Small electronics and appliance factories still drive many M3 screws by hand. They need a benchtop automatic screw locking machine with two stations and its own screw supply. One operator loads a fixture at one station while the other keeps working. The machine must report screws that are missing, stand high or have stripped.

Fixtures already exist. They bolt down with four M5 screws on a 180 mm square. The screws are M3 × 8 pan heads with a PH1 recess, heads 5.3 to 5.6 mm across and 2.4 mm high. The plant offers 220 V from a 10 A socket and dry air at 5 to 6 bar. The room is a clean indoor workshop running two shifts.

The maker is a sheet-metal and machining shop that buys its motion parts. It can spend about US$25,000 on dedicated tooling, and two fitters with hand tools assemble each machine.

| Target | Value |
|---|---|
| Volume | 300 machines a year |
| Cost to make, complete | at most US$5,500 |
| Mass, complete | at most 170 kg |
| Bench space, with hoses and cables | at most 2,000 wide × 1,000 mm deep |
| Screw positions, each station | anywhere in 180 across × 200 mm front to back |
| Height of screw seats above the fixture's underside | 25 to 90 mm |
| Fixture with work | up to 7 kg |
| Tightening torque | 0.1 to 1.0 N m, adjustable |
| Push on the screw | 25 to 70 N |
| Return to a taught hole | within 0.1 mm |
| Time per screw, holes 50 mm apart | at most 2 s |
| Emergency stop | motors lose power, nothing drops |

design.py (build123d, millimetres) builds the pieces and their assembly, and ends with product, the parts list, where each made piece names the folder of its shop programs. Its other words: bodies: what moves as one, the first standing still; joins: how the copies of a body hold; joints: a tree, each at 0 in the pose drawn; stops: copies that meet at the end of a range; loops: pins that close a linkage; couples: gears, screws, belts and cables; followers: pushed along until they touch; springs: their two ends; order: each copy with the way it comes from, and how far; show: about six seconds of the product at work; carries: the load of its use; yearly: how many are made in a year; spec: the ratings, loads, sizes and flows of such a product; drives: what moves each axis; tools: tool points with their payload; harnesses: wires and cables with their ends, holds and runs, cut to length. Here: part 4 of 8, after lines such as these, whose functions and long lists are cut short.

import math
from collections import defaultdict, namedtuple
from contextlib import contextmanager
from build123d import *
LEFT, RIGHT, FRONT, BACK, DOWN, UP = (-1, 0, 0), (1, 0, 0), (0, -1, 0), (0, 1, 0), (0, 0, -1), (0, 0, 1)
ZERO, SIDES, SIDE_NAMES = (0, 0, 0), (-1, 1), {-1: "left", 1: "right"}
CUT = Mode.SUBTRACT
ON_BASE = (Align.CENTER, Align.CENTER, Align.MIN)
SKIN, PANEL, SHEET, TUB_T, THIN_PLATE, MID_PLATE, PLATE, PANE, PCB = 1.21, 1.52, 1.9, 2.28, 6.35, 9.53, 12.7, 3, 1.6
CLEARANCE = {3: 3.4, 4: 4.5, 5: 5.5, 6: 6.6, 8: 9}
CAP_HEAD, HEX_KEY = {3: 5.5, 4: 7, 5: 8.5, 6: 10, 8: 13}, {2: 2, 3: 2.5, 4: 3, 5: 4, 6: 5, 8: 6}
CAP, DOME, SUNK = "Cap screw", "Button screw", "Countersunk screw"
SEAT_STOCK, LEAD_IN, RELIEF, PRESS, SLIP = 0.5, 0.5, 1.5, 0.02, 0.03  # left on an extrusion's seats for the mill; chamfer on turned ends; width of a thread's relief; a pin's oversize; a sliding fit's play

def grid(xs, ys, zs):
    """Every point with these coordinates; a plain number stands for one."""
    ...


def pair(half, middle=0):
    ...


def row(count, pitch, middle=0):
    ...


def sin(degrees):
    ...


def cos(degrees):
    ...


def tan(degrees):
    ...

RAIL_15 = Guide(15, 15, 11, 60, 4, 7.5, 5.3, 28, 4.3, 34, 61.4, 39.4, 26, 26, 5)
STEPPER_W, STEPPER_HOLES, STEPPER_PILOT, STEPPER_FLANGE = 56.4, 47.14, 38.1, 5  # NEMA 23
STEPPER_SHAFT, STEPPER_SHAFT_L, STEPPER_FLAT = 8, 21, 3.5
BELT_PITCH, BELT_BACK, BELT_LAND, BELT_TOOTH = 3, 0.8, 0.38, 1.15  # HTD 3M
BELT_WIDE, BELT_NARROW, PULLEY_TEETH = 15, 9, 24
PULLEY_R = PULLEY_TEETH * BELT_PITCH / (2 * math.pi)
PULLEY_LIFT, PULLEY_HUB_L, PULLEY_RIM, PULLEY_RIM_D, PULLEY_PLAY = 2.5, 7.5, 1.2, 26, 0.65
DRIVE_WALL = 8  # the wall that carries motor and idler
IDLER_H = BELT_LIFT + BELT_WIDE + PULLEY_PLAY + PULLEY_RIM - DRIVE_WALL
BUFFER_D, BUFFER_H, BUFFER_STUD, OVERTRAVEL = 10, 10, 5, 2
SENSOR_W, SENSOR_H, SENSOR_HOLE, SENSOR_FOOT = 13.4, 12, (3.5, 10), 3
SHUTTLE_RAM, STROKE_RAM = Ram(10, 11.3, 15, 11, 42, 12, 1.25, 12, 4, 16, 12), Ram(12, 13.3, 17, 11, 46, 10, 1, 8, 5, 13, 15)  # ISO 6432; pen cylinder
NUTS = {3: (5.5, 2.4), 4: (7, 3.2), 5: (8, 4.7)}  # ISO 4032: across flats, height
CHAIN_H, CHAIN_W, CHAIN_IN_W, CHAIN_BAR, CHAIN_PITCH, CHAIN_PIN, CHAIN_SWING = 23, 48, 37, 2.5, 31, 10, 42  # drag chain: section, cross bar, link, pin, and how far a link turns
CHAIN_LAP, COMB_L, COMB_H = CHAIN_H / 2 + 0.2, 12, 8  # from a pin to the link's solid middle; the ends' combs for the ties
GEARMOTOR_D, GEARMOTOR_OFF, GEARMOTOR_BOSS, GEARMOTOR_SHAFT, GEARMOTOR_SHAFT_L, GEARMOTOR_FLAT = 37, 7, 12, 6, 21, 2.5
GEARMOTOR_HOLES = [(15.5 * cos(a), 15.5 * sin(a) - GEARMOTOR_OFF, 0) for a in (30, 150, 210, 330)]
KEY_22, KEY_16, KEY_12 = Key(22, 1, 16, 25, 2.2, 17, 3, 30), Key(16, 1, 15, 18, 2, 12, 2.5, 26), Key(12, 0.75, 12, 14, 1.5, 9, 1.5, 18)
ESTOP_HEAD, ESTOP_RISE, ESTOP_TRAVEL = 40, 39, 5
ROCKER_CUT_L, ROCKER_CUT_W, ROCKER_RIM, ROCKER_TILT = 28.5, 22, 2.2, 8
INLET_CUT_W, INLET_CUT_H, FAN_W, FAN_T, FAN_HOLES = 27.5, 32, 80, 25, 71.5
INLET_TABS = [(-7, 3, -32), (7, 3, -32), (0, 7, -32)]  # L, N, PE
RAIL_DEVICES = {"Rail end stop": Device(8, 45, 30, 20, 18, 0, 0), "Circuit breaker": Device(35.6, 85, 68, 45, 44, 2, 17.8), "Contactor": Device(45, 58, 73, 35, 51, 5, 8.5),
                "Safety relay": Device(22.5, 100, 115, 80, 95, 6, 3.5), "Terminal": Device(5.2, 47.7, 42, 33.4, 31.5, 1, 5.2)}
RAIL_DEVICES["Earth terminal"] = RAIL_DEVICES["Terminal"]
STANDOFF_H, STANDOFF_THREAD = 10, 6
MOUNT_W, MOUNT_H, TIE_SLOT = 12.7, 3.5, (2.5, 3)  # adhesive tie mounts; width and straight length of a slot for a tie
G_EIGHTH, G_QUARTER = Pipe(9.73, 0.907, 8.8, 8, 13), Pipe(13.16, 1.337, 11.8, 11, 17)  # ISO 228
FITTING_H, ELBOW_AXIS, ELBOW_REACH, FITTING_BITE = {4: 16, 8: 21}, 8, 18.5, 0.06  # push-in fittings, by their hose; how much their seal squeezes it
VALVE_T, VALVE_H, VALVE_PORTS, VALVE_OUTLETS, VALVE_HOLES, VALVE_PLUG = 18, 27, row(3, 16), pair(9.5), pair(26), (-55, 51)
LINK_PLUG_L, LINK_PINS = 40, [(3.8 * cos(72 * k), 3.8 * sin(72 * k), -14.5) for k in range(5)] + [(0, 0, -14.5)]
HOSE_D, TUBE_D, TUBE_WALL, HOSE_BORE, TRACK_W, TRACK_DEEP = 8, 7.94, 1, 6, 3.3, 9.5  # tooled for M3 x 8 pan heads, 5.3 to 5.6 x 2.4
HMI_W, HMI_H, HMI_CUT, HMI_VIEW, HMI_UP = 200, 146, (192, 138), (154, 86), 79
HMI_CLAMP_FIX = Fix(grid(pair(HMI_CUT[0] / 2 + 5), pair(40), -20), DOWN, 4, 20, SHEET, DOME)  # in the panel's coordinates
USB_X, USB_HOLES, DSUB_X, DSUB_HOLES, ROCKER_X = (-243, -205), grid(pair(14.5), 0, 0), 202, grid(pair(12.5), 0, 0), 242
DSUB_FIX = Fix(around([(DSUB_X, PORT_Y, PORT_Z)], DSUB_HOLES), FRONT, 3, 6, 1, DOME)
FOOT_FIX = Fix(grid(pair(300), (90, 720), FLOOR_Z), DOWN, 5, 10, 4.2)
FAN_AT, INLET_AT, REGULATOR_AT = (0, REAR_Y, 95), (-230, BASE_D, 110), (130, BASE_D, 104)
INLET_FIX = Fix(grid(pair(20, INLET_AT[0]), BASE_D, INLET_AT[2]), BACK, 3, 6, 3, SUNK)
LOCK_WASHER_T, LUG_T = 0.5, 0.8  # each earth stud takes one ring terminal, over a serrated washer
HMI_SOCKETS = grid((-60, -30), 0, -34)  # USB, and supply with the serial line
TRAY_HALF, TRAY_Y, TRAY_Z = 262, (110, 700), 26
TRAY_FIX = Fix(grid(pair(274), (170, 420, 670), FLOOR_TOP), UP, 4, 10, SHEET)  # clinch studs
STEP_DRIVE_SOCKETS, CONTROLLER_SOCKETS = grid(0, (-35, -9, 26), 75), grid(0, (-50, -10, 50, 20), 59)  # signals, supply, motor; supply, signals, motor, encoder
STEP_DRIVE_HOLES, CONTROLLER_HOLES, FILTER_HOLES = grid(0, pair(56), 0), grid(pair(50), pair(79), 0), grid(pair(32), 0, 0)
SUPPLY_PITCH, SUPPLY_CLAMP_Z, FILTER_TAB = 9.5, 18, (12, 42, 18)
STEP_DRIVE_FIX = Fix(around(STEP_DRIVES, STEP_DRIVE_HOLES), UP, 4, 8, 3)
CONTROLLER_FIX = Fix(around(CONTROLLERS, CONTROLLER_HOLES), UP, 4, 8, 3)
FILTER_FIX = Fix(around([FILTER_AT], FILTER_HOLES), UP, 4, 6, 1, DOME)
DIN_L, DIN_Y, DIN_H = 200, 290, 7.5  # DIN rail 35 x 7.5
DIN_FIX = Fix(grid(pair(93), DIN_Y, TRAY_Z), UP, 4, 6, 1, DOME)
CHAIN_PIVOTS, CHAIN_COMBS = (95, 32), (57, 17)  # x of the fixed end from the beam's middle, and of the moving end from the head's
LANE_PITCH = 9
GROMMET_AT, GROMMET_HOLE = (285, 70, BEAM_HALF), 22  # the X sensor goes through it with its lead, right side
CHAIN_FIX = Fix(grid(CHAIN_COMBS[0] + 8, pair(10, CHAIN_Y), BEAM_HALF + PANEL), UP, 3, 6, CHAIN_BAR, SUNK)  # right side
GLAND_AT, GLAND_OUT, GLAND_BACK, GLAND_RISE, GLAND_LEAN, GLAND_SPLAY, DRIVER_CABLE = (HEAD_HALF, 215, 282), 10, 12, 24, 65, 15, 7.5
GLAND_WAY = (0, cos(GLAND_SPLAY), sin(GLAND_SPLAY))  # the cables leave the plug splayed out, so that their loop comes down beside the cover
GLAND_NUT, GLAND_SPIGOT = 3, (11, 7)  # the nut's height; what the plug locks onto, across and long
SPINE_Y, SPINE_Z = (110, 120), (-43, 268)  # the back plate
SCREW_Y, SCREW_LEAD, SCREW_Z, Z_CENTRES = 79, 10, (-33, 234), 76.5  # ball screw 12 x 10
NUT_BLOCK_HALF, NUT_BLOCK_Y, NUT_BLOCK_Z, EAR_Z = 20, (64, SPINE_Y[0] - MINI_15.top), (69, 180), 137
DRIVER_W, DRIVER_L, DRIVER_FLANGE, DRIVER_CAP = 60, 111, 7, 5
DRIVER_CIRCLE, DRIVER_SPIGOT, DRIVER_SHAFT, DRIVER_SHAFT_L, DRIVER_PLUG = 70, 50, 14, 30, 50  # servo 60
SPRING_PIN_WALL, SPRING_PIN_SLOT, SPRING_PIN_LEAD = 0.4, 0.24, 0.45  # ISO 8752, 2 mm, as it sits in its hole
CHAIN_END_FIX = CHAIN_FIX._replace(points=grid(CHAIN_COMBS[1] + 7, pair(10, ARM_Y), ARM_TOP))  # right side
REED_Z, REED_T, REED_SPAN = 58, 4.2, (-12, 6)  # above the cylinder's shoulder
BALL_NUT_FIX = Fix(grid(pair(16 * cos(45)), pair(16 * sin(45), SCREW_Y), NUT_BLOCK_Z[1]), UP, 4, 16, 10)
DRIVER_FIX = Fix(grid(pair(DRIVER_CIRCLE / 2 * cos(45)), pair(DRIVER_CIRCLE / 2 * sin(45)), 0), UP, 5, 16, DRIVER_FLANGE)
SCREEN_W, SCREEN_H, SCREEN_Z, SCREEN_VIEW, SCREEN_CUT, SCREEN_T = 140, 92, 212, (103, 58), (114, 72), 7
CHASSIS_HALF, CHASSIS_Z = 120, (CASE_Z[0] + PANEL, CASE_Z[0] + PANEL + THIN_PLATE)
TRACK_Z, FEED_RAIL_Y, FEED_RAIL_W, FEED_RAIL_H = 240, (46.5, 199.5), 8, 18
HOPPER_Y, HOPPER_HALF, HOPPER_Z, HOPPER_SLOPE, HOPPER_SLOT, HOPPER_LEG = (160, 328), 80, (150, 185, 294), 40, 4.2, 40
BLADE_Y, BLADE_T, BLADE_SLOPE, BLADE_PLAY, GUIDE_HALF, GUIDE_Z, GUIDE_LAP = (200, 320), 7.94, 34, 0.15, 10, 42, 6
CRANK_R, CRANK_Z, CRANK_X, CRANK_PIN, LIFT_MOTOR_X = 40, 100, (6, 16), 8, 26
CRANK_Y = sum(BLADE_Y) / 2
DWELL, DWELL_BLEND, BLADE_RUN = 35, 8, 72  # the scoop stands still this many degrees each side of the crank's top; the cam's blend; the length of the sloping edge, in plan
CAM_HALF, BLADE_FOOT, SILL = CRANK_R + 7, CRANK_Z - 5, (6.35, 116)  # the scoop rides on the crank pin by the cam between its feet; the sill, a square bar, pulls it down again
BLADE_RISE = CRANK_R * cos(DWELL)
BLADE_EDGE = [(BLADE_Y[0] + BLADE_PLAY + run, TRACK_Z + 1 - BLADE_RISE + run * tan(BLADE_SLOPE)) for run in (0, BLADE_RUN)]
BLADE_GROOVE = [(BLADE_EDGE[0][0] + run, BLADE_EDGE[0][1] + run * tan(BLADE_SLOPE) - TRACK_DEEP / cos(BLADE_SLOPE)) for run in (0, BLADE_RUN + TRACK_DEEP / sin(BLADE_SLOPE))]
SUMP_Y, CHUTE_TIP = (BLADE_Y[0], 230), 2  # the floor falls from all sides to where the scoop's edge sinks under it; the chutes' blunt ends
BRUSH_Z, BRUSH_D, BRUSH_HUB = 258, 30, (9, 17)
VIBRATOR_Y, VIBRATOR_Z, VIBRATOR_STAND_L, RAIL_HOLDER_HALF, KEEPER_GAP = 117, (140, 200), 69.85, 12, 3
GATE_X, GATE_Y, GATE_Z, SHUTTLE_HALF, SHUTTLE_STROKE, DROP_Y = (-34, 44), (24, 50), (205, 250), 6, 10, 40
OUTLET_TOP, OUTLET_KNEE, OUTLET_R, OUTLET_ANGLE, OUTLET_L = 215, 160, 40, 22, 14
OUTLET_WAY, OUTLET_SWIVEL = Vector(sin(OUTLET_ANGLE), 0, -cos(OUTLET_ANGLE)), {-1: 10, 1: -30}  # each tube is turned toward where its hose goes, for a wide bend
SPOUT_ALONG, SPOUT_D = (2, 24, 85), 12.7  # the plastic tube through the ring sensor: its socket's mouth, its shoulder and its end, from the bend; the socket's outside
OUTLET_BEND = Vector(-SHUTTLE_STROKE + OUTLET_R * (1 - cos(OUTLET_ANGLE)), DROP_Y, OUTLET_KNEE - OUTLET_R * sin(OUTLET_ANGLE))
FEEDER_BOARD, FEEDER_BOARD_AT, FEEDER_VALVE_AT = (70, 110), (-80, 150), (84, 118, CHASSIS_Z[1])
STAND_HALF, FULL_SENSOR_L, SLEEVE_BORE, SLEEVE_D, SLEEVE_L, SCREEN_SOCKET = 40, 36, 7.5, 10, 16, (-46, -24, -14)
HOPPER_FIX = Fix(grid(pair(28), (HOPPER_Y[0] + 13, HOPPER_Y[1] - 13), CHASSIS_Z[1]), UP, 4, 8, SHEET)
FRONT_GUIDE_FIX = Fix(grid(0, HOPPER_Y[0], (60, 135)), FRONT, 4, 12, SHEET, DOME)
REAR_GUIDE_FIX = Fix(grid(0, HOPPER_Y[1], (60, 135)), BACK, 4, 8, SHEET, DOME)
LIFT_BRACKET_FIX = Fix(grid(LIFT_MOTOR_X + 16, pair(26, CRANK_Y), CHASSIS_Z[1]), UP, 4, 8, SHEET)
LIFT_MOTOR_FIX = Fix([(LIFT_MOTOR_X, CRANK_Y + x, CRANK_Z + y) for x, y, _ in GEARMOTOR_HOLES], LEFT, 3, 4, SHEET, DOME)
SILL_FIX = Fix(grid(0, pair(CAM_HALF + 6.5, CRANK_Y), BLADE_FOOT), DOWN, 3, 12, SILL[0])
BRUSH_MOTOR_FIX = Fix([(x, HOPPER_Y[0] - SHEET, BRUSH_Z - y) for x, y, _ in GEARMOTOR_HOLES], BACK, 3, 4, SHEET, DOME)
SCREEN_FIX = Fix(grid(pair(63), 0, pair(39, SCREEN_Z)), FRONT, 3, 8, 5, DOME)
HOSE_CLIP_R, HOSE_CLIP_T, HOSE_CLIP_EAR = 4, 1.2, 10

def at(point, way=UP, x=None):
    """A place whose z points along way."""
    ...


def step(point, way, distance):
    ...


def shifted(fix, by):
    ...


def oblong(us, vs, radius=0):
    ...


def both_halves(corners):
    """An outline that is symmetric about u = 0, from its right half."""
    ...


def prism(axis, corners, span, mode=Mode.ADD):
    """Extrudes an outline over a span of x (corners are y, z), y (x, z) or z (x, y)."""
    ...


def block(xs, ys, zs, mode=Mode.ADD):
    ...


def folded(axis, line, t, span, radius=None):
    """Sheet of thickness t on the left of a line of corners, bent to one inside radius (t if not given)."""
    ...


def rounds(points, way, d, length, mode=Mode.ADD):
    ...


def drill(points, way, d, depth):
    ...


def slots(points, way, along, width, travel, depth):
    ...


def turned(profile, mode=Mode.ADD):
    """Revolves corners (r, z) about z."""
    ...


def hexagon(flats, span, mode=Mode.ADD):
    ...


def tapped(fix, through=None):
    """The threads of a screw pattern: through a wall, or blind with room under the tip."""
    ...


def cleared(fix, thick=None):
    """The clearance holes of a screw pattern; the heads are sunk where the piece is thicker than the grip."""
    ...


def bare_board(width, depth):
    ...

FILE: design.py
def make_outlet_tube():
    start, knee = (-SHUTTLE_STROKE, DROP_Y, OUTLET_TOP), (-SHUTTLE_STROKE, DROP_Y, OUTLET_KNEE)
    with BuildPart() as tube:
        with BuildLine() as path:
            Line(start, knee)
            TangentArc(knee, OUTLET_BEND, tangent=DOWN)
            Line(OUTLET_BEND, OUTLET_BEND + OUTLET_WAY * OUTLET_L)
        with BuildSketch(Plane(start)):
            Circle(TUBE_D / 2)
            Circle(TUBE_D / 2 - TUBE_WALL, mode=CUT)
        sweep(path=path.wire())
    return tube.part


def make_sensor_tube():
    """No metal but the screw passes the ring sensor."""
    (mouth, shoulder, end), r = SPOUT_ALONG, TUBE_D / 2
    with BuildPart() as tube:
        turned([(0, mouth), (SPOUT_D / 2, mouth), (SPOUT_D / 2, shoulder), (r, shoulder), (r, end), (0, end)])
        drill([(0, 0, mouth)], UP, HOSE_BORE, end - mouth)
        drill([(0, 0, mouth)], UP, HOSE_D, OUTLET_L - mouth)
    return tube.part


def hopper_shoulder():
    """The height at which the hopper's slope meets its wall."""
    return HOPPER_Z[1] + (HOPPER_HALF - HOPPER_SLOT) * tan(HOPPER_SLOPE)


def make_hopper_half():
    with BuildPart() as half:
        folded("y", [(HOPPER_HALF, HOPPER_Z[2]), (HOPPER_HALF, hopper_shoulder()), (HOPPER_SLOT, HOPPER_Z[1]), (HOPPER_SLOT, HOPPER_Z[0])], SKIN, pair((HOPPER_Y[1] - HOPPER_Y[0]) / 2))
    return half.part


def chute(run):
    """A floor that lies in one half of the hopper and rises as steeply, over this run, to an end wall: x from the slot, y up the slope."""
    wide, length = min(run, HOPPER_HALF - HOPPER_SLOT), run / cos(HOPPER_SLOPE)
    valley = [(x, x / cos(HOPPER_SLOPE)) for x in (CHUTE_TIP, wide)]
    with BuildPart() as plate:
        prism("z", [(0, valley[0][1]), *valley, *[(wide, length)] * (wide < run), (0, length)], pair(SKIN / 2))
    return plate.part


def make_front_chute():
    return chute(SUMP_Y[0] - HOPPER_Y[0])


def make_rear_chute():
    return chute(HOPPER_Y[1] - SUMP_Y[1])


def hopper_end(y, inward):
    """An end wall at y on a leg, whose foot is folded under the hopper."""
    wide, outside, floor = HOPPER_HALF + 4, y - inward * SHEET, CHASSIS_Z[1]
    folded("x", [(outside, HOPPER_Z[0]), (outside, floor), (y + inward * 22, floor)][::inward], SHEET, pair(HOPPER_LEG))
    prism("y", both_halves([(HOPPER_LEG, HOPPER_Z[0]), (HOPPER_LEG, HOPPER_Z[1] + 20, 5), (wide, hopper_shoulder() - 5, 5), (wide, HOPPER_Z[2], 2)]), (y, outside))
    cleared(HOPPER_FIX)


def make_hopper_front():
    with BuildPart() as wall:
        hopper_end(HOPPER_Y[0], 1)
        block(pair(FEED_RAIL_W / 2 + 0.5), pair(SHEET, HOPPER_Y[0]), (TRACK_Z - FEED_RAIL_H - 0.5, TRACK_Z + KEEPER_GAP), CUT)  # only a hanging screw passes
        drill([(0, HOPPER_Y[0], BRUSH_Z)], FRONT, GEARMOTOR_BOSS + 0.2, SHEET)
        cleared(BRUSH_MOTOR_FIX)
        cleared(FRONT_GUIDE_FIX)
    return wall.part


def make_hopper_back():
    with BuildPart() as wall:
        hopper_end(HOPPER_Y[1], -1)
        cleared(REAR_GUIDE_FIX)
    return wall.part


def blade_guide(wall, edge, inward, top):
    """A grooved guide under the hopper, with a tongue that fills the slot beside the blade."""
    half = BLADE_T / 2 + BLADE_PLAY
    prism("y", both_halves([(GUIDE_HALF, GUIDE_Z), (GUIDE_HALF, HOPPER_Z[0] - 0.5), (half, HOPPER_Z[0] - 0.5), (half, top)]), (wall, edge + inward * GUIDE_LAP))
    block(pair(half), (edge, edge + inward * GUIDE_LAP), (GUIDE_Z, top), CUT)


def make_front_guide():
    with BuildPart() as guide:
        blade_guide(HOPPER_Y[0], BLADE_Y[0], 1, TRACK_Z - FEED_RAIL_H - 0.5)
        tapped(FRONT_GUIDE_FIX)
    return guide.part


def make_rear_guide():
    with BuildPart() as guide:
        blade_guide(HOPPER_Y[1], BLADE_Y[1], -1, HOPPER_Z[2])
        tapped(REAR_GUIDE_FIX, HOPPER_Y[1] - BLADE_Y[1])
    return guide.part


def make_scoop_plate(milled=True):
    """While the pin runs under the cam's arc, the edge stands still, 1 above the rail."""
    (front, low), (crest, high) = BLADE_EDGE
    rear, knee, r = BLADE_Y[1] - BLADE_PLAY, CRANK_R * sin(DWELL), CRANK_PIN / 2 + SLIP
    stock = 0 if milled else SEAT_STOCK
    with BuildPart() as blade:
        prism("x", [(front, BLADE_FOOT), (rear, BLADE_FOOT), (rear, high), (crest, high), (front, low)], pair(BLADE_T / 2))
        prism("x", oblong(pair(CAM_HALF, CRANK_Y), (CRANK_Z + 20, math.floor(HOPPER_Z[1] - BLADE_RISE - 5)), 6), pair(BLADE_T / 2), CUT)  # lightens it, below the hopper's floor
        prism("x", oblong(pair(CAM_HALF - stock, CRANK_Y), (BLADE_FOOT - 10, CRANK_Z + r - stock), 5), pair(BLADE_T / 2), CUT)
        if milled:
            prism("x", [*BLADE_GROOVE, (front, high)], pair(TRACK_W / 2), CUT)
            with BuildSketch(Plane((0, CRANK_Y, CRANK_Z), x_dir=BACK, z_dir=RIGHT)):
                with BuildLine() as way:
                    Line((-CRANK_R, 0), (-knee, 0))
                    ThreePointArc((-knee, 0), (0, CRANK_R - BLADE_RISE), (knee, 0))
                    Line((knee, 0), (CRANK_R, 0))
                    fillet(way.vertices().sort_by(Axis.X)[1:3], DWELL_BLEND)
                SlotArc(way.wire(), 2 * r)
            extrude(amount=BLADE_T, both=True, mode=CUT)
            tapped(SILL_FIX)
    return blade.part


def make_scoop_sill():
    square, length = SILL
    with BuildPart() as sill:
        block(pair(square / 2), pair(length / 2, CRANK_Y), (BLADE_FOOT - square, BLADE_FOOT))
        cleared(SILL_FIX)
    return sill.part


def make_crank():
    thick = CRANK_X[1] - CRANK_X[0]
    with BuildPart() as crank:
        with BuildSketch():
            with Locations((CRANK_R / 2, 0)):
                SlotCenterToCenter(CRANK_R, 17)
        extrude(amount=thick)
        drill([(0, 0, 0)], UP, GEARMOTOR_SHAFT, thick)
        drill([(CRANK_R, 0, 0)], UP, CRANK_PIN - PRESS, thick)
        drill([(0, 0, thick / 2)], BACK, 4, 9)  # M4 set screw on the shaft's flat
    return crank.part


def make_lift_bracket():
    x, floor = LIFT_MOTOR_X - SHEET, CHASSIS_Z[1]
    with BuildPart() as bracket:
        folded("y", [(x, CRANK_Z + 16), (x, floor), (x + 28, floor)], SHEET, pair(33, CRANK_Y))
        drill([(x, CRANK_Y, CRANK_Z)], RIGHT, GEARMOTOR_BOSS + 0.2, SHEET)
        cleared(LIFT_MOTOR_FIX)
        cleared(LIFT_BRACKET_FIX)
    return bracket.part


def make_feeder_board():
    return bare_board(*FEEDER_BOARD)


# ---------------------------------------------------------------- Bought: fasteners

def make_screw(head, d, length):
    r = d / 2
    tip = [(0, -length), (0.8 * r, -length), (r, 0.2 * r - length)]
    with BuildPart() as screw:
        if head == CAP:  # ISO 4762
            turned(tip + [(r, 0), (CAP_HEAD[d] / 2, 0), (CAP_HEAD[d] / 2, d), (0, d)])
            hexagon(HEX_KEY[d], (0.45 * d, d), CUT)
        elif head == DOME:  # ISO 7380
            turned(tip + [(r, 0), (0.95 * d, 0), (0.95 * d, 0.08 * d), (0.72 * d, 0.42 * d, 0.9 * d), (0.39 * d, 0.55 * d), (0, 0.55 * d)])
            hexagon(HEX_KEY[d - 1], (0.22 * d, d), CUT)
        else:  # ISO 10642
            turned(tip + [(r, -0.62 * d), (1.12 * d, 0), (0, 0)])
            hexagon(HEX_KEY[d - 1], (-0.4 * d, 0), CUT)
    return screw.part


def make_tapping_screw(d, length):
    with BuildPart() as screw:  # pan head, for plastics
        turned([(0, -length), (0.1 * d, -length), (d / 2, 0.8 * d - length), (d / 2, 0), (0.95 * d, 0), (0.95 * d, 0.83 * d, 0.35 * d), (0, 0.83 * d)])
        for spans in ((pair(0.5 * d), pair(0.1 * d)), (pair(0.1 * d), pair(0.5 * d))):
            block(*spans, (0.4 * d, d), CUT)  # cross recess
    return screw.part


def make_set_screw(length):
    with BuildPart() as screw:  # ISO 4026 M4
        turned([(0, -length), (1.5, -length), (2, 0.5 - length), (2, 0), (0, 0)])
        hexagon(2, (-2, 0), CUT)
    return screw.part


def make_nut(d, flats, height):
    with BuildPart() as nut:
        hexagon(flats, (0, height))
        drill([ZERO], UP, d, height)
    return nut.part


def make_stop_nut():
    with BuildPart() as nut:  # ISO 10511 M4
        hexagon(7, (0, 3.2))
        turned([(0, 3.2), (3.3, 3.2), (3.3, 5, 0.6), (0, 5)])
        drill([ZERO], UP, 4, 5)
    return nut.part


def make_dome_nut():
    with BuildPart() as nut:  # DIN 1587 M5
        hexagon(8, (0, 4))
        turned([(0, 4), (3.8, 4), (3.8, 10, 3.6), (0, 10)])
        drill([ZERO], UP, 5, 6)
    return nut.part


def revolved(profile):
    with BuildPart() as part:
        turned(profile)
    return part.part


def make_clinch_nut():
    return revolved([(2.5, -0.9), (3.2, -0.9), (3.2, 0), (4.35, 0), (4.35, 2), (2.5, 2)])


def make_clinch_stud():
    return revolved([(0, 0), (2, 0), (2, TRAY_FIX.length - 0.5), (1.5, TRAY_FIX.length), (0, TRAY_FIX.length)])


def make_pin(d, length):
    return revolved([(0, 0), (0.4 * d, 0), (d / 2, d / 10), (d / 2, length - d / 10), (0.4 * d, length), (0, length)])  # ISO 2338


def make_spring_pin(d, length):
    bore, tip = d / 2 - SPRING_PIN_WALL, (d - SPRING_PIN_WALL) / 2
    with BuildPart() as pin:
        turned([(bore, 0), (tip, 0), (d / 2, SPRING_PIN_LEAD), (d / 2, length - SPRING_PIN_LEAD), (tip, length), (bore, length)])
        block(pair(SPRING_PIN_SLOT / 2), (-d, 0), (0, length), CUT)
    return pin.part


def make_standoff(d):
    with BuildPart() as standoff:
        hexagon(NUTS[d][0], (0, STANDOFF_H))
        rounds([ZERO], DOWN, d, STANDOFF_THREAD)
        drill([(0, 0, STANDOFF_H)], DOWN, d, STANDOFF_THREAD)
    return standoff.part


def make_eye_bolt():
    with BuildPart() as bolt:  # DIN 580 M8
        turned([(0, -13), (4, -13), (4, 0), (10, 0), (10, 2), (3, 7), (0, 7)])
        with Locations(at((0, 0, 19), FRONT)):
            Torus(14, 4)
    return bolt.part


def make_foot(top, bottom, height):
    seat = -FOOT_FIX.grip
    return revolved([(2.75, 0), (top / 2, 0), (bottom / 2, -height, 2), (5.5, -height), (5.5, seat), (2.75, seat)])


def make_buffer():
    return revolved([(0, -BUFFER_STUD), (2, -BUFFER_STUD), (2, 0), (BUFFER_D / 2, 0), (BUFFER_D / 2, BUFFER_H, 1), (0, BUFFER_H)])


# ---------------------------------------------------------------- Bought: guides and drives

def rail_section(guide, play=0):
    wide, waist, h = guide.w / 2 + play, guide.waist / 2 + play, guide.h
    return both_halves([(wide, 0), (wide, 0.45 * h), (waist, 0.55 * h), (waist, 0.7 * h), (wide, 0.8 * h), (wide, h + play)])


def make_rail(guide, length):
    holes = grid(row(math.ceil(length / guide.pitch), guide.pitch), 0, guide.h)
    with BuildPart() as rail:
        prism("x", rail_section(guide), pair(length / 2))
        drill(holes, DOWN, guide.screw + 0.5, guide.h)
        drill(holes, DOWN, guide.head, guide.sink)
    return rail.part


def block_holes(guide):
    return grid(pair(guide.along / 2), pair(guide.across / 2), guide.top)


def make_rail_block(guide):
    with BuildPart() as part:
        block(pair(guide.steel_l / 2), pair(guide.block_w / 2), (guide.gap, guide.top))
        block(pair(guide.block_l / 2), pair(guide.block_w / 2 - 0.3), (guide.gap, guide.top - 0.5))  # end caps with wipers
        prism("x", rail_section(guide, 0.03), pair(guide.block_l / 2), CUT)
        drill(block_holes(guide), DOWN, guide.screw, guide.deep)
        port = (guide.block_l / 2, 0, (guide.h + guide.top) / 2)
        if guide is RAIL_15:  # grease nipple
            for d, length in ((7, 2), (4.5, 5.5)):
                rounds([port], RIGHT, d, length)
        drill([step(port, LEFT, 2)], RIGHT, 1.5, 8)  # the lubricant's way in
    return part.part


def make_stepper(length):
    half, hole = STEPPER_W / 2, STEPPER_HOLES / 2
    with BuildPart() as case:  # NEMA 23
        prism("z", oblong(pair(half), pair(half), 4), (-length, 0))
        for x, y, _ in grid(SIDES, SIDES, 0):
            prism("z", oblong(pair(10, x * (hole + 5.2)), pair(10, y * (hole + 5.2)), 4.8), (-length, -STEPPER_FLANGE), CUT)
        rounds([ZERO], UP, STEPPER_PILOT, 1.6)
        block(pair(12), (-half - 7, -half), (4 - length, 18 - length))
        block(pair(8), (-half - 7, -half - 1), pair(3.5, 11 - length), CUT)  # Micro-Fit 2x5, for windings and encoder
        drill(grid(pair(hole), pair(hole), 0), DOWN, 5.1, STEPPER_FLANGE)
        drill([(0, 0, -10)], UP, STEPPER_SHAFT + 0.06, 12)
    return case.part


def make_motor_shaft(d, length, flat, flat_from):
    with BuildPart() as shaft:
        turned([(0, -9.95), (d / 2, -9.95), (d / 2, length - 0.5), (d / 2 - 0.5, length), (0, length)])
        block(pair(d / 2), (flat, d), (flat_from, length), CUT)
    return shaft.part


def toothed_wheel(low, width):
    """Flanges and teeth of an HTD 3M wheel, from the height low."""
    face, tip = (low + PULLEY_RIM, low + PULLEY_RIM + width + 2 * PULLEY_PLAY), PULLEY_R - BELT_LAND
    groove = [(-5.2, tip), (-2.6, tip - BELT_TOOTH - 0.13), (2.6, tip - BELT_TOOTH - 0.13), (5.2, tip)]
    angles = [(k + 0.5) * 360 / PULLEY_TEETH for k in range(PULLEY_TEETH)]
    prism("z", [(r * cos(a + off), r * sin(a + off)) for a in angles for off, r in groove], face)
    rounds(grid(0, 0, (low, face[1])), UP, PULLEY_RIM_D, PULLEY_RIM)


def make_pulley(width):
    with BuildPart() as pulley:
        rounds([ZERO], UP, 16, PULLEY_HUB_L)
        toothed_wheel(PULLEY_HUB_L, width)
        drill([ZERO], UP, STEPPER_SHAFT, 30)
        for way in (BACK, RIGHT):
            drill([(0, 0, PULLEY_HUB_L / 2)], way, 4, 8)
    return pulley.part


def make_idler():
    with BuildPart() as idler:
        toothed_wheel(PULLEY_LIFT + PULLEY_HUB_L - DRIVE_WALL, BELT_WIDE)
        turned(idler_core_section(0.03, 0), CUT)
    return idler.part


def idler_core_section(play, bore):
    return [(bore, 0), (5 + play, 0), (5 + play, 5 - play), (7 + play, 5 - play), (7 + play, 17 + play), (5 + play, 17 + play), (5 + play, IDLER_H), (bore, IDLER_H)]


def make_idler_core():
    return revolved(idler_core_section(0, 2.55))

def make_belt(centres, width):
    """Round two equal pulleys, at x = 0 and x = centres."""
    half_loop = centres + math.pi * PULLEY_R

    def point(along, out):
        if along >= half_loop:
            x, y = point(along - half_loop, out)
            return centres - x, -y
        turn = max(along - centres, 0) / PULLEY_R
        return min(along, centres) + (PULLEY_R + out) * math.sin(turn), (PULLEY_R + out) * math.cos(turn)

    tooth = [(-0.95, 0), (-0.45, BELT_TOOTH), (0.45, BELT_TOOTH), (0.95, 0)]
    inside = [point((k + 0.5) * BELT_PITCH + off, -BELT_LAND - high) for k in range(round(2 * half_loop / BELT_PITCH)) for off, high in tooth]
    with BuildPart() as belt:
        with BuildSketch(mode=Mode.PRIVATE) as back:
            SlotCenterPoint((centres / 2, 0), (centres, 0), 2 * (PULLEY_R + BELT_BACK))
        extrude(Face(back.wire(), [Wire.make_polygon(inside)]), amount=width, dir=UP)
    return belt.part


def make_ball_screw():
    """z as in the head."""
    low, top = SCREW_Z
    drive = SPINE_Z[1] + PULLEY_LIFT
    with BuildPart() as screw:
        turned([(0, low - 10), (4, low - 10), (4, low), (6, low), (6, top), (5, top), (5, drive), (4, drive), (4, drive + 20), (0, drive + 20)])
        block(pair(4), (STEPPER_FLAT, 4), (drive, drive + 20), CUT)
    return screw.part


def make_ball_nut():
    with BuildPart() as nut:
        turned([(6.03, -30), (11.99, -30), (11.99, 0), (20, 0), (20, 10), (6.03, 10)])
        block(pair(20), pair(14.9), (-30, 10), Mode.INTERSECT)
        cleared(shifted(BALL_NUT_FIX, (0, -SCREW_Y, -NUT_BLOCK_Z[1])))
    return nut.part


def make_ring(bore, outside, width):
    return revolved(oblong((bore / 2, outside / 2), (0, width)))


def make_bearing_nut():
    with BuildPart() as nut:  # M10 x 1
        rounds([ZERO], UP, 14.5, 4)
        prism("z", oblong(pair(8), pair(8), 3), (4, 12))
        drill([ZERO], UP, 10, 12)
    return nut.part


def cylinder_ports(ram, stroke):
    return grid(0, ram.cap_d / 2, (-ram.cap_l / 2, ram.cap_l / 2 - ram.dead - stroke))


def make_cylinder(ram, stroke):
    """z = 0 at the shoulder behind the nose."""
    end, cap, barrel = -ram.dead - stroke, ram.cap_d / 2, ram.barrel / 2
    with BuildPart() as body:
        turned([(0, end), (cap, end), (cap, end + ram.cap_l), (barrel, end + ram.cap_l), (barrel, -ram.cap_l), (cap, -ram.cap_l), (cap, 0), (ram.nose / 2, 0), (ram.nose / 2, ram.nose_l), (0, ram.nose_l)])
        prism("x", both_halves([(6, end), (6, end - 12, 5.5)]), pair(4))
        drill([(-4, 0, end - 6)], RIGHT, 4, 8)
        drill([(0, 0, -ram.cap_l)], DOWN, ram.bore, -end - 2 * ram.cap_l)
        drill([(0, 0, -ram.cap_l)], UP, ram.rod + 2 * SLIP, ram.cap_l + ram.nose_l)
        drill(cylinder_ports(ram, stroke), FRONT, 5, 5)
    return body.part


def make_piston_rod(ram, stroke):
    low, top, tip, piston = ram.cap_l - ram.dead - stroke, -ram.cap_l - stroke, ram.reach + ram.thread, ram.bore / 2 - SLIP
    return revolved([(0, low), (piston, low), (piston, top), (ram.rod / 2, top), (ram.rod / 2, tip), (0, tip)])


def make_gear_motor():
    middle = (0, -GEARMOTOR_OFF, 0)
    with BuildPart() as motor:
        rounds([middle], DOWN, GEARMOTOR_D, 26.5)
        rounds([middle], DOWN, 34.5, 57.3)
        rounds([middle], DOWN, 10, 59.8)
        rounds([ZERO], UP, GEARMOTOR_BOSS, 6)
        for x in pair(11):
            block(pair(0.25, x), pair(1.5, -GEARMOTOR_OFF), (-63.3, -57.3))  # terminals
        drill(GEARMOTOR_HOLES, DOWN, 3, 3)
        drill([(0, 0, -10)], UP, GEARMOTOR_SHAFT + 0.06, 16)
    return motor.part


def driver_section(span, less=0):
    prism("z", oblong(pair(DRIVER_W / 2 - less), pair(DRIVER_W / 2 - less), 3), span)


def make_driver_flange():
    with BuildPart() as flange:
        driver_section((0, DRIVER_FLANGE))
        rounds([ZERO], DOWN, DRIVER_SPIGOT - 0.02, 3)
        drill([(0, 0, -3)], UP, DRIVER_SHAFT + 0.06, DRIVER_FLANGE + 3)
        cleared(DRIVER_FIX)
    return flange.part


def make_driver_motor():
    with BuildPart() as case:
        driver_section((DRIVER_FLANGE, DRIVER_L - DRIVER_CAP), 0.3)
        drill([(0, 0, DRIVER_FLANGE)], UP, 30.06, 70.05)
        cleared(DRIVER_FIX, DRIVER_L)  # flutes for the flange's screws, under the jacket
    return case.part


def make_driver_cap():
    top = DRIVER_L + DRIVER_PLUG
    with BuildPart() as cap:  # with the cable's plug
        driver_section((DRIVER_L - DRIVER_CAP, DRIVER_L))
        cleared(DRIVER_FIX, DRIVER_L)
        turned([(0, DRIVER_L), (7.5, DRIVER_L), (7.5, DRIVER_L + 7), (10, DRIVER_L + 7, 1), (10, DRIVER_L + 16, 1), (7.5, DRIVER_L + 16), (7, top - 8), (5, top), (0, top)])
    return cap.part


def make_driver_rotor():
    r, low = DRIVER_SHAFT / 2, DRIVER_FLANGE + 0.03
    with BuildPart() as rotor:
        turned([(0, -DRIVER_SHAFT_L), (r - 0.5, -DRIVER_SHAFT_L), (r, 0.5 - DRIVER_SHAFT_L), (r, low), (15, low), (15, DRIVER_FLANGE + 70), (0, DRIVER_FLANGE + 70)])
        slots([(0, r - 3, -18)], BACK, UP, 5, 15, 3)  # keyway 5 x 3
    return rotor.part


def chain_cheeks(pivot, reach, pins):
    """Half plates from a pivot at this x to the link's middle; the inner ones carry pins, the outer ones their bores."""
    wall = (CHAIN_W - CHAIN_IN_W) / 2
    thick = wall / 2 - 0.05
    for side in SIDES:
        face, way = (CHAIN_IN_W / 2, side) if pins else (CHAIN_W / 2, -side)
        block((pivot, pivot + reach), (side * face, side * face + way * thick), pair(CHAIN_H / 2))
        rounds([(pivot, side * face, 0)], (0, way, 0), CHAIN_H, thick)
        if pins:
            rounds([(pivot, side * face, 0)], (0, way, 0), CHAIN_PIN - 0.1, wall - 0.5)
        else:
            drill([(pivot, side * face, 0)], (0, way, 0), CHAIN_PIN, thick)


def chain_walls(span):
    for side in SIDES:
        block(span, (side * CHAIN_IN_W / 2, side * CHAIN_W / 2), pair(CHAIN_H / 2))


def chain_anchor(comb, end, fix):
    """The floor of an end link, with its screw holes and the comb for the ties."""
    foot = -CHAIN_H / 2
    block((comb, end), pair(CHAIN_IN_W / 2), (foot, foot + CHAIN_BAR))
    block((comb, comb + CHAIN_BAR), pair(CHAIN_IN_W / 2), (foot, foot + COMB_H))
    for y in row(4, LANE_PITCH):
        block((comb - COMB_L, comb), pair(2, y), (foot + COMB_H - CHAIN_BAR, foot + COMB_H))
    cleared(shifted(fix, (0, -sum(y for _, y, _ in fix.points) / 2, foot - fix.points[0][2])))


def make_drag_chain():
    """The fixed end, with a hood over the cables' way in; x from the beam's middle, z from the pins."""
    comb, pivot, foot = CHAIN_COMBS[0], CHAIN_PIVOTS[0], -CHAIN_H / 2
    with BuildPart() as end:
        for wide, lip, mode in ((CHAIN_W, 0, Mode.ADD), (CHAIN_IN_W, CHAIN_BAR, CUT)):
            prism("y", [(4 + 2 * lip, foot), (comb, foot), (comb, -foot - lip), (30 + lip / 2, -foot - lip, 55 - lip)], pair(wide / 2), mode)
        block((comb - COMB_L - 5, comb), pair(CHAIN_IN_W / 2), pair(CHAIN_H / 2), CUT)
        chain_walls((comb, pivot - CHAIN_LAP))
        chain_cheeks(pivot, -CHAIN_LAP, pins=False)
        chain_anchor(comb, pivot - CHAIN_LAP, CHAIN_FIX)
    return end.part


def make_chain_link():
    """From its pins along x to its bores."""
    with BuildPart() as link:
        block(pair(7, CHAIN_PITCH / 2), pair(CHAIN_IN_W / 2 - 0.1), pair(CHAIN_H / 2))
        block((CHAIN_LAP, CHAIN_PITCH - CHAIN_LAP), pair(CHAIN_W / 2), pair(CHAIN_H / 2))
        block((0, CHAIN_PITCH), pair(CHAIN_IN_W / 2), pair(CHAIN_H / 2 - CHAIN_BAR), CUT)
        chain_cheeks(0, CHAIN_LAP, pins=True)
        chain_cheeks(CHAIN_PITCH, -CHAIN_LAP, pins=False)
    return link.part


def make_chain_end():
    """The moving end; x from the head's middle."""
    comb, pivot = CHAIN_COMBS[1], CHAIN_PIVOTS[1]
    with BuildPart() as end:
        chain_walls((comb, pivot - CHAIN_LAP))
        chain_cheeks(pivot, -CHAIN_LAP, pins=True)
        chain_anchor(comb, pivot - 3, CHAIN_END_FIX)
    return end.part


# ---------------------------------------------------------------- Bought: controls. z = 0 on the panel's outside

def make_screen_glass(view, top):
    with BuildPart() as glass:
        block(pair(view[0] / 2), pair(view[1] / 2), (top - 2, top - 0.8))
    return glass.part


def screen_case(width, height, radius, thick, cut, depth, view):
    prism("z", oblong(pair(width / 2), pair(height / 2), radius), (0, thick))
    fillet(edges().group_by(Axis.Z)[-1], 1.5)
    block(pair(cut[0] / 2 - 0.3), pair(cut[1] / 2 - 0.3), (-depth, 0))
    block(pair(view[0] / 2), pair(view[1] / 2), (thick - 2, thick), CUT)


def make_touch_panel():
    with BuildPart() as case:
        screen_case(HMI_W, HMI_H, 5, 6, HMI_CUT, 34, HMI_VIEW)
        for (x, y, z), (w, h, deep) in zip(HMI_SOCKETS, ((12.5, 5.1, 12), (16, 11, 6))):
            block(pair(w / 2, x), pair(h / 2, y), (z, z + deep), CUT)  # USB-A, pluggable terminal 3.81
        for x, y, z in HMI_CLAMP_FIX.points:
            block(pair(9, x), pair(4, y), (z + 2, z + 6), CUT)  # the clips hook in here
    return case.part


def make_touch_panel_clip():
    with BuildPart() as clamp:
        block(pair(5.3), pair(6), (0, 8))
        block((-9, 0), pair(4), (0, 4))
        drill([ZERO], UP, 4, 8)
    return clamp.part


def make_feeder_screen():
    with BuildPart() as case:
        screen_case(SCREEN_W, SCREEN_H, 8, SCREEN_T, SCREEN_CUT, -SCREEN_SOCKET[2], SCREEN_VIEW)
        block(pair(6.2, SCREEN_SOCKET[0]), pair(2.9, SCREEN_SOCKET[1]), pair(7, SCREEN_SOCKET[2]), CUT)  # JST XH, four pins
        cleared(SCREEN_FIX._replace(points=[(x, z - SCREEN_Z, 0) for x, _, z in SCREEN_FIX.points], way=UP), SCREEN_T)
    return case.part


def key_tabs(key):
    """Common and contact; the large keys have a third for the lamp."""
    return grid(row(3 if key is KEY_22 else 2, 5), 0, -key.depth - 7)


def make_key_body(key):
    r, rim, well = key.d / 2, key.head / 2, key.head_h - 2.5 - key.travel
    with BuildPart() as body:
        turned([(0, -key.depth), (r - 1, -key.depth), (r - 1, -key.thread), (r, -key.thread), (r, 0), (rim, 0), (rim, key.head_h - 0.8), (rim - 0.8, key.head_h),
                (key.button / 2 + 0.05, key.head_h), (key.button / 2 + 0.05, well), (0, well)])
        for x, y, z in key_tabs(key):
            block(pair(0.25, x), pair(1.4, y), (z, -key.depth))
    return body.part


def make_key_cap(key):
    top = key.head_h + 0.5
    return revolved([(0, key.head_h - 2.5), (key.button / 2, key.head_h - 2.5), (key.button / 2, top, 0.5), (0, top)])


def make_stop_body():
    return revolved([(0, -13), (11, -13), (11, 0), (14.75, 0), (14.75, 11, 1.2), (9.05, 11), (9.05, 0), (0, 0)])


def make_stop_head():
    r = ESTOP_HEAD / 2
    with BuildPart() as head:
        turned([(0, ESTOP_TRAVEL), (9, ESTOP_TRAVEL), (9, ESTOP_RISE - 19), (r, ESTOP_RISE - 19, 1.5), (r, ESTOP_RISE, 8), (0, ESTOP_RISE)])
        turned(oblong((8, 10), (ESTOP_RISE - 0.7, ESTOP_RISE)), CUT)
    return head.part


def make_stop_contacts():
    with BuildPart() as contacts:
        prism("z", oblong(pair(14.75), pair(14.75), 2), (-19, -13))
        for x in pair(5):
            block(pair(4.85, x), pair(19), (-47, -19))
        drill(grid(pair(5), pair(14), -47), UP, 6.5, 3)  # terminal screws
    return contacts.part


def make_rocker_housing():
    end = ROCKER_CUT_L / 2 - 0.15
    with BuildPart() as housing:
        prism("z", oblong(pair(15.5), pair(12.5), 1), (0, ROCKER_RIM))
        block(pair(end), pair(ROCKER_CUT_W / 2 - 0.15), (-17, 0))
        prism("y", both_halves([(end, -11), (end + 0.65, -PANEL - 0.05)]), pair(5))  # snaps
        block(pair(end - 1), pair(ROCKER_CUT_W / 2 - 0.9), (-5.5, ROCKER_RIM), CUT)
        drill([(0, -10.6, ROCKER_RIM / 2)], BACK, 1.3, 21.2)
        for x, y, _ in grid((0, 10), pair(5.5), 0):
            block(pair(0.4, x), pair(3.15, y), (-26, -17))  # tabs 6.3
    return housing.part


def make_rocker():
    r = ROCKER_CUT_L / 2 - 1.3
    with BuildPart() as rocker:
        prism("y", [(0, 2.5), (r, 2.5), (r, -2.5), (-r, 0.5), (-r, 2.5 + r * tan(2 * ROCKER_TILT))], pair(ROCKER_CUT_W / 2 - 1))
        rounds([(0, -10.5, ROCKER_RIM / 2)], BACK, 2 * r, 21, Mode.INTERSECT)
        rounds([(0, -10.5, ROCKER_RIM / 2)], BACK, 1.2, 21)
    return rocker.part


def make_potentiometer():
    with BuildPart() as pot:
        rounds([(0, 0, -PANEL)], DOWN, 16.5, 9)
        rounds([(0, 0, -PANEL)], UP, 7, 6.5)  # M7 x 0.75
        block(pair(7), (-15, 0), (-PANEL - 3, -PANEL - 2))  # lugs
        drill([(0, 0, -PANEL)], UP, 6.05, 6.5)
    return pot.part


def make_potentiometer_shaft():
    return revolved(oblong((0, 3), (-PANEL, 15 - PANEL)))


def make_knob():
    with BuildPart() as knob:
        turned([(0, 15 - PANEL), (3, 15 - PANEL), (3, 5.5), (6, 5.5), (5.5, 15.5, 1), (0, 15.5)])
        with PolarLocations(6.2, 12):
            Cylinder(0.8, 16, align=ON_BASE, mode=CUT)
    return knob.part


def make_usb_socket():
    """z = 0 on the panel's inside."""
    with BuildPart() as socket:
        prism("z", oblong(pair(18.5), pair(5.5), 4), (-8, 0))
        block(pair(9.5), pair(5.5), (-30, -8))
        block(pair(7.25), pair(3.75), (0, PANEL))
        block(pair(6.25), pair(2.55), (-7, PANEL), CUT)  # USB-A
        block(pair(5.5), (0.3, 2.1), (-7, 1))
        drill(USB_HOLES, DOWN, 3, 6)
    return socket.part


def make_debug_socket():
    with BuildPart() as socket:  # D-sub 9
        prism("z", oblong(pair(15.4), pair(6.25), 1), (0, DSUB_FIX.grip))
        prism("z", both_halves([(7.2, -3.95, 2), (8.5, 3.95, 2)]), (0, 7))
        prism("z", oblong(pair(9.5), pair(5.3), 2), (-8, 0))
        drill(DSUB_HOLES, UP, 3.1, DSUB_FIX.grip)
        drill(grid(row(5, 2.77), 1.42, 7) + grid(row(4, 2.77), -1.42, 7), DOWN, 1.1, 5)
    return socket.part


def make_mains_inlet():
    with BuildPart() as inlet:  # IEC 60320 C14, with a fuse drawer
        prism("z", both_halves([(15.5, -18, 2), (26, 0, 6), (15.5, 18, 2)]), (0, INLET_FIX.grip))
        prism("z", oblong(pair(INLET_CUT_W / 2 - 0.2), pair(INLET_CUT_H / 2 - 0.2), 2), (-24, 0))
        prism("z", both_halves([(12.3, -3.3), (12.3, 8.3), (7.3, 13.3)]), (-13.5, INLET_FIX.grip), CUT)
        block(pair(12), (-14, -6), (2, INLET_FIX.grip), CUT)
        for x, y, z in INLET_TABS:
            block(pair(1, x), pair(2, y), (-14, 1.5))
            block(pair(0.4, x), pair(3.15, y), (z, -24))
        cleared(INLET_FIX._replace(points=[(x - INLET_AT[0], 0, 0) for x, _, _ in INLET_FIX.points], way=UP))
    return inlet.part


def make_link_socket():
    with BuildPart() as socket:  # GX16, six pins
        turned([(0, -10), (8, -10), (8, 0), (9.5, 0), (9.5, 2), (8, 2), (8, 9), (6.6, 9), (6.6, 0), (0, 0)])
        rounds(LINK_PINS, UP, 1, 21.5)
    return socket.part


def make_link_plug():
    return revolved([(0, 7.2), (6.5, 7.2), (6.5, 9), (8, 9), (8, 3), (9.25, 3), (9.25, 13), (7.5, 13), (7.5, 28), (5.5, 33), (5.5, LINK_PLUG_L), (0, LINK_PLUG_L)])


def make_tie_mount():
    """The bundle lies along x."""
    with BuildPart() as mount:
        prism("z", oblong(pair(MOUNT_W / 2), pair(MOUNT_W / 2), 1), (0, 1.2))
        block(pair(3.5), pair(2.5), (0, MOUNT_H))
        block(pair(1.7), pair(2.5), (1.2, MOUNT_H - 0.9), CUT)
    return mount.part


def make_lock_washer():
    with BuildPart() as washer:  # DIN 6798 A
        turned(oblong((2.15, 4), (0, LOCK_WASHER_T)))
        with PolarLocations(4, 11):
            Box(1.8, 0.4, 2, mode=CUT)
    return washer.part


def make_grommet():
    bore, neck, lip = row(3, 2, GROMMET_HOLE / 2)
    return revolved([(bore, -2, 1), (lip, -2, 0.8), (lip, 0), (neck, 0), (neck, PANEL), (lip, PANEL), (lip, PANEL + 2, 0.8), (bore, PANEL + 2, 1)])


def make_reed_switch():
    """With its clip, which snaps over the cylinder's barrel."""
    r = STROKE_RAM.barrel / 2
    with BuildPart() as switch:
        turned(oblong((r, r + 0.8), pair(3)))
        block((-2 * r, 0), pair(r - 0.5), pair(3), CUT)
        block((r, r + REED_T), pair(2.5), REED_SPAN)
    return switch.part


def make_hood_socket():
    """Comes moulded on its cables, and is pushed through the hood's side from within; z = 0 outside."""
    with BuildPart() as socket:
        rounds([(0, 0, -SKIN)], UP, 16, SKIN + GLAND_NUT)  # M16 x 1
        rounds([(0, 0, GLAND_NUT)], UP, *GLAND_SPIGOT)
        rounds([(0, 0, -SKIN)], DOWN, 20, 4)
        rounds([ZERO], DOWN, 9.6, GLAND_BACK)  # over the contacts and the cables' jackets
    return socket.part


def make_angle_connector():
    """The angled plug on the hood's socket."""
    with BuildPart() as connector:
        turned([(0, GLAND_NUT), (7.5, GLAND_NUT), (7.5, GLAND_OUT + 7.5, 6), (0, GLAND_OUT + 7.5)])
        rounds([(0, 0, GLAND_OUT)], GLAND_WAY, 13, GLAND_RISE)
        rounds([step((0, 0, GLAND_OUT), GLAND_WAY, GLAND_RISE - 10)], GLAND_WAY, 15, 10)
        drill([(0, 0, GLAND_NUT)], UP, *GLAND_SPIGOT)
    return connector.part


def make_hose_clip():
    """A P clip; z is its screw, and the hose lies along y."""
    middle = (HOSE_CLIP_EAR, -5, HOSE_CLIP_R + HOSE_CLIP_T)
    with BuildPart() as clip:
        prism("z", [(-5, -5, 4), (HOSE_CLIP_EAR, -5), (HOSE_CLIP_EAR, 5), (-5, 5, 4)], (0, HOSE_CLIP_T))
        rounds([middle], BACK, 2 * middle[2], 10)
        drill([middle], BACK, 2 * HOSE_CLIP_R, 10)
        drill([ZERO], UP, CLEARANCE[4], HOSE_CLIP_T)
    return clip.part


def make_home_sensor():
    """The flag passes along y."""
    with BuildPart() as sensor:
        prism("x", [(-3, 0), (SENSOR_HOLE[1] + 3.5, 0), (SENSOR_HOLE[1] + 3.5, SENSOR_FOOT), (3, SENSOR_FOOT), (3, SENSOR_H), (-3, SENSOR_H)], pair(SENSOR_W / 2))
        block(pair(2.5), pair(3), (4, SENSOR_H), CUT)
        drill(grid(pair(SENSOR_HOLE[0]), SENSOR_HOLE[1], 0), UP, 3.2, SENSOR_FOOT)
    return sensor.part


# ---------------------------------------------------------------- Bought: in the base. z = 0 on the electrics plate

def supply_clamps(kind):
    """L, N and PE, then the minus and the plus outputs."""
    return grid(row(kind.ways, SUPPLY_PITCH)[::-1], kind.length / 2 - 2, SUPPLY_CLAMP_Z)


def make_supply(kind):
    end = kind.length / 2
    with BuildPart() as supply:
        block(pair(kind.width / 2), (-end, end - 17), (0, 30))
        block(pair(kind.width / 2), pair(end), (0, 1.5))
        block(pair(kind.ways * SUPPLY_PITCH / 2), (end - 17, end - 2), (0, 25))  # covered terminals
        drill(grid(row(kind.ways, SUPPLY_PITCH), end - 9, 25), DOWN, 6.5, 3)
        drill(supply_clamps(kind), FRONT, 4.5, 8)
        slots(grid(0, row(12, 9, -8), 30), DOWN, RIGHT, 4, kind.width - 30, 1)
        drill(kind.holes, UP, kind.thread, 4)
    return supply.part


def headers(mouths, sizes):
    """Sockets of pluggable terminals, with their rows along y."""
    for (x, y, z), (width, length) in zip(mouths, sizes):
        block(pair(width / 2 + 1, x), pair(length / 2 + 1, y), (z - 9, z))
        block(pair(width / 2, x), pair(length / 2, y), (z - 8, z), CUT)


def make_step_drive():
    with BuildPart() as drive:
        block(pair(17), pair(61), (0, STEP_DRIVE_FIX.grip))
        block(pair(17), pair(50), (0, 66))
        headers(STEP_DRIVE_SOCKETS, ((11, 23.6), (15, 10.2), (11, 38.9)))
        drill(STEP_DRIVE_HOLES, UP, CLEARANCE[4], STEP_DRIVE_FIX.grip)
    return drive.part


def make_driver_controller():
    with BuildPart() as drive:
        block(pair(60), pair(85), (0, CONTROLLER_FIX.grip))
        block(pair(60), pair(73), (0, 50))
        headers(CONTROLLER_SOCKETS, ((15.3, 15), (11, 12.2), (15, 20.4), (11, 16)))
        drill(CONTROLLER_HOLES, UP, CLEARANCE[4], CONTROLLER_FIX.grip)
    return drive.part


def make_mains_filter():
    with BuildPart() as can:
        prism("z", oblong(pair(38), pair(7), 5), (0, FILTER_FIX.grip))
        prism("z", oblong(pair(25), pair(32), 3), (0, 30))
        for x in pair(FILTER_TAB[0]):
            block(pair(3.15, x), pair(FILTER_TAB[1]), pair(0.4, FILTER_TAB[2]))  # tabs 6.3
        drill(FILTER_HOLES, UP, CLEARANCE[4], FILTER_FIX.grip)
    return can.part


def make_din_rail():
    with BuildPart() as rail:  # EN 60715, 35 x 7.5
        prism("x", both_halves([(13.5, 0), (13.5, DIN_H - 1), (17.5, DIN_H - 1), (17.5, DIN_H), (12.5, DIN_H), (12.5, 1)]), pair(DIN_L / 2))
        cleared(shifted(DIN_FIX, (0, -DIN_Y, -TRAY_Z)))
    return rail.part


def device_clamps(name, side):
    """Where the wires go in, at the front or the rear."""
    device = RAIL_DEVICES[name]
    return grid(row(device.poles, device.pitch), side * device.height / 2, 0.55 * device.shoulder)


def make_rail_device(name):
    """z = 0 on the rail's face."""
    width, height, depth, front, shoulder, poles, pitch = RAIL_DEVICES[name]
    with BuildPart() as case:
        prism("x", both_halves([(17.55, 0), (17.55, -1.05), (16, -1.05), (16, -5.5), (height / 2, -5.5), (height / 2, shoulder), (front / 2, shoulder), (front / 2, depth)]), pair(width / 2))
        for side in SIDES * bool(poles):
            drill(device_clamps(name, side), (0, -side, 0), min(pitch - 0.8, 6), 8)
        if name in ("Terminal", "Earth terminal"):
            block(pair(1.2), pair(0.5), (depth - 15, depth), CUT)  # for a bridge
    return case.part


def make_terminal_bridge(poles):
    tongues = [k * RAIL_DEVICES["Terminal"].pitch for k in range(poles)]
    with BuildPart() as bridge:
        block((-2.2, tongues[-1] + 2.2), pair(1.5), (0, 5))
        for x in tongues:
            block(pair(1.2 + PRESS, x), pair(0.5), (-14, 0))
    return bridge.part


def make_fan_frame():
    with BuildPart() as frame:
        for z in (0, FAN_T - 4):
            prism("z", oblong(pair(FAN_W / 2), pair(FAN_W / 2), 3.5), (z, z + 4))
        rounds([ZERO], UP, FAN_W - 0.4, FAN_T)
        rounds(grid(pair(FAN_HOLES / 2), pair(FAN_HOLES / 2), 0), UP, 7.5, FAN_T)
        drill([ZERO], UP, FAN_W - 3.6, FAN_T)
        drill(grid(pair(FAN_HOLES / 2), pair(FAN_HOLES / 2), 0), UP, 4.3, FAN_T)
        block(pair(FAN_W / 2 - 1), pair(2), (0, 3))
        block(pair(2), pair(FAN_W / 2 - 1), (0, 3))
        turned([(0, 0), (17.5, 0), (17.5, 3), (4, 3), (4, 20), (0, 20)])
    return frame.part


def make_fan_rotor():
    with BuildPart() as rotor:
        turned([(4.03, 3.4), (17.5, 3.4), (17.5, FAN_T - 0.5, 1.5), (0, FAN_T - 0.5), (0, 20.03), (4.03, 20.03)])
        with Locations((0, 0, 14)):
            with PolarLocations(25.5, 7):
                Box(22, 22, 1, rotation=(50, 0, 0))
    return rotor.part


# ---------------------------------------------------------------- Bought: air

def make_valve():
    x, top = VALVE_PLUG
    with BuildPart() as valve:  # 5/2: outlets G1/8 on top; supply and exhausts below, in a gasket
        prism("x", oblong(pair(VALVE_T / 2), (0, VALVE_H), 1), (x + 13, 35))
        block(pair(13, x), pair(VALVE_T / 2 - 0.2), (0.5, VALVE_H - 0.5))  # coil
        block(pair(12, x), pair(VALVE_T / 2 - 1), (VALVE_H - 0.5, top))  # its plug
        drill(grid(VALVE_OUTLETS, 0, VALVE_H), DOWN, G_EIGHTH.d, G_EIGHTH.deep)
        drill(grid(VALVE_PORTS, 0, 0), UP, G_EIGHTH.core, G_EIGHTH.deep)
        drill(grid(VALVE_HOLES, 0, 0), UP, 3.3, VALVE_H)
    return valve.part


def pipe_stud(pipe):
    hexagon(pipe.flats, (0, 4))
    rounds([ZERO], DOWN, pipe.d, pipe.deep - 2.5)


def make_pipe_fitting(pipe, hose):
    with BuildPart() as fitting:
        pipe_stud(pipe)
        rounds([ZERO], UP, hose + 4.8, FITTING_H[hose])
        drill([(0, 0, 3)], UP, hose - FITTING_BITE, FITTING_H[hose])
        drill([(0, 0, 3)], DOWN, 0.75 * hose, pipe.deep + 3)
    return fitting.part
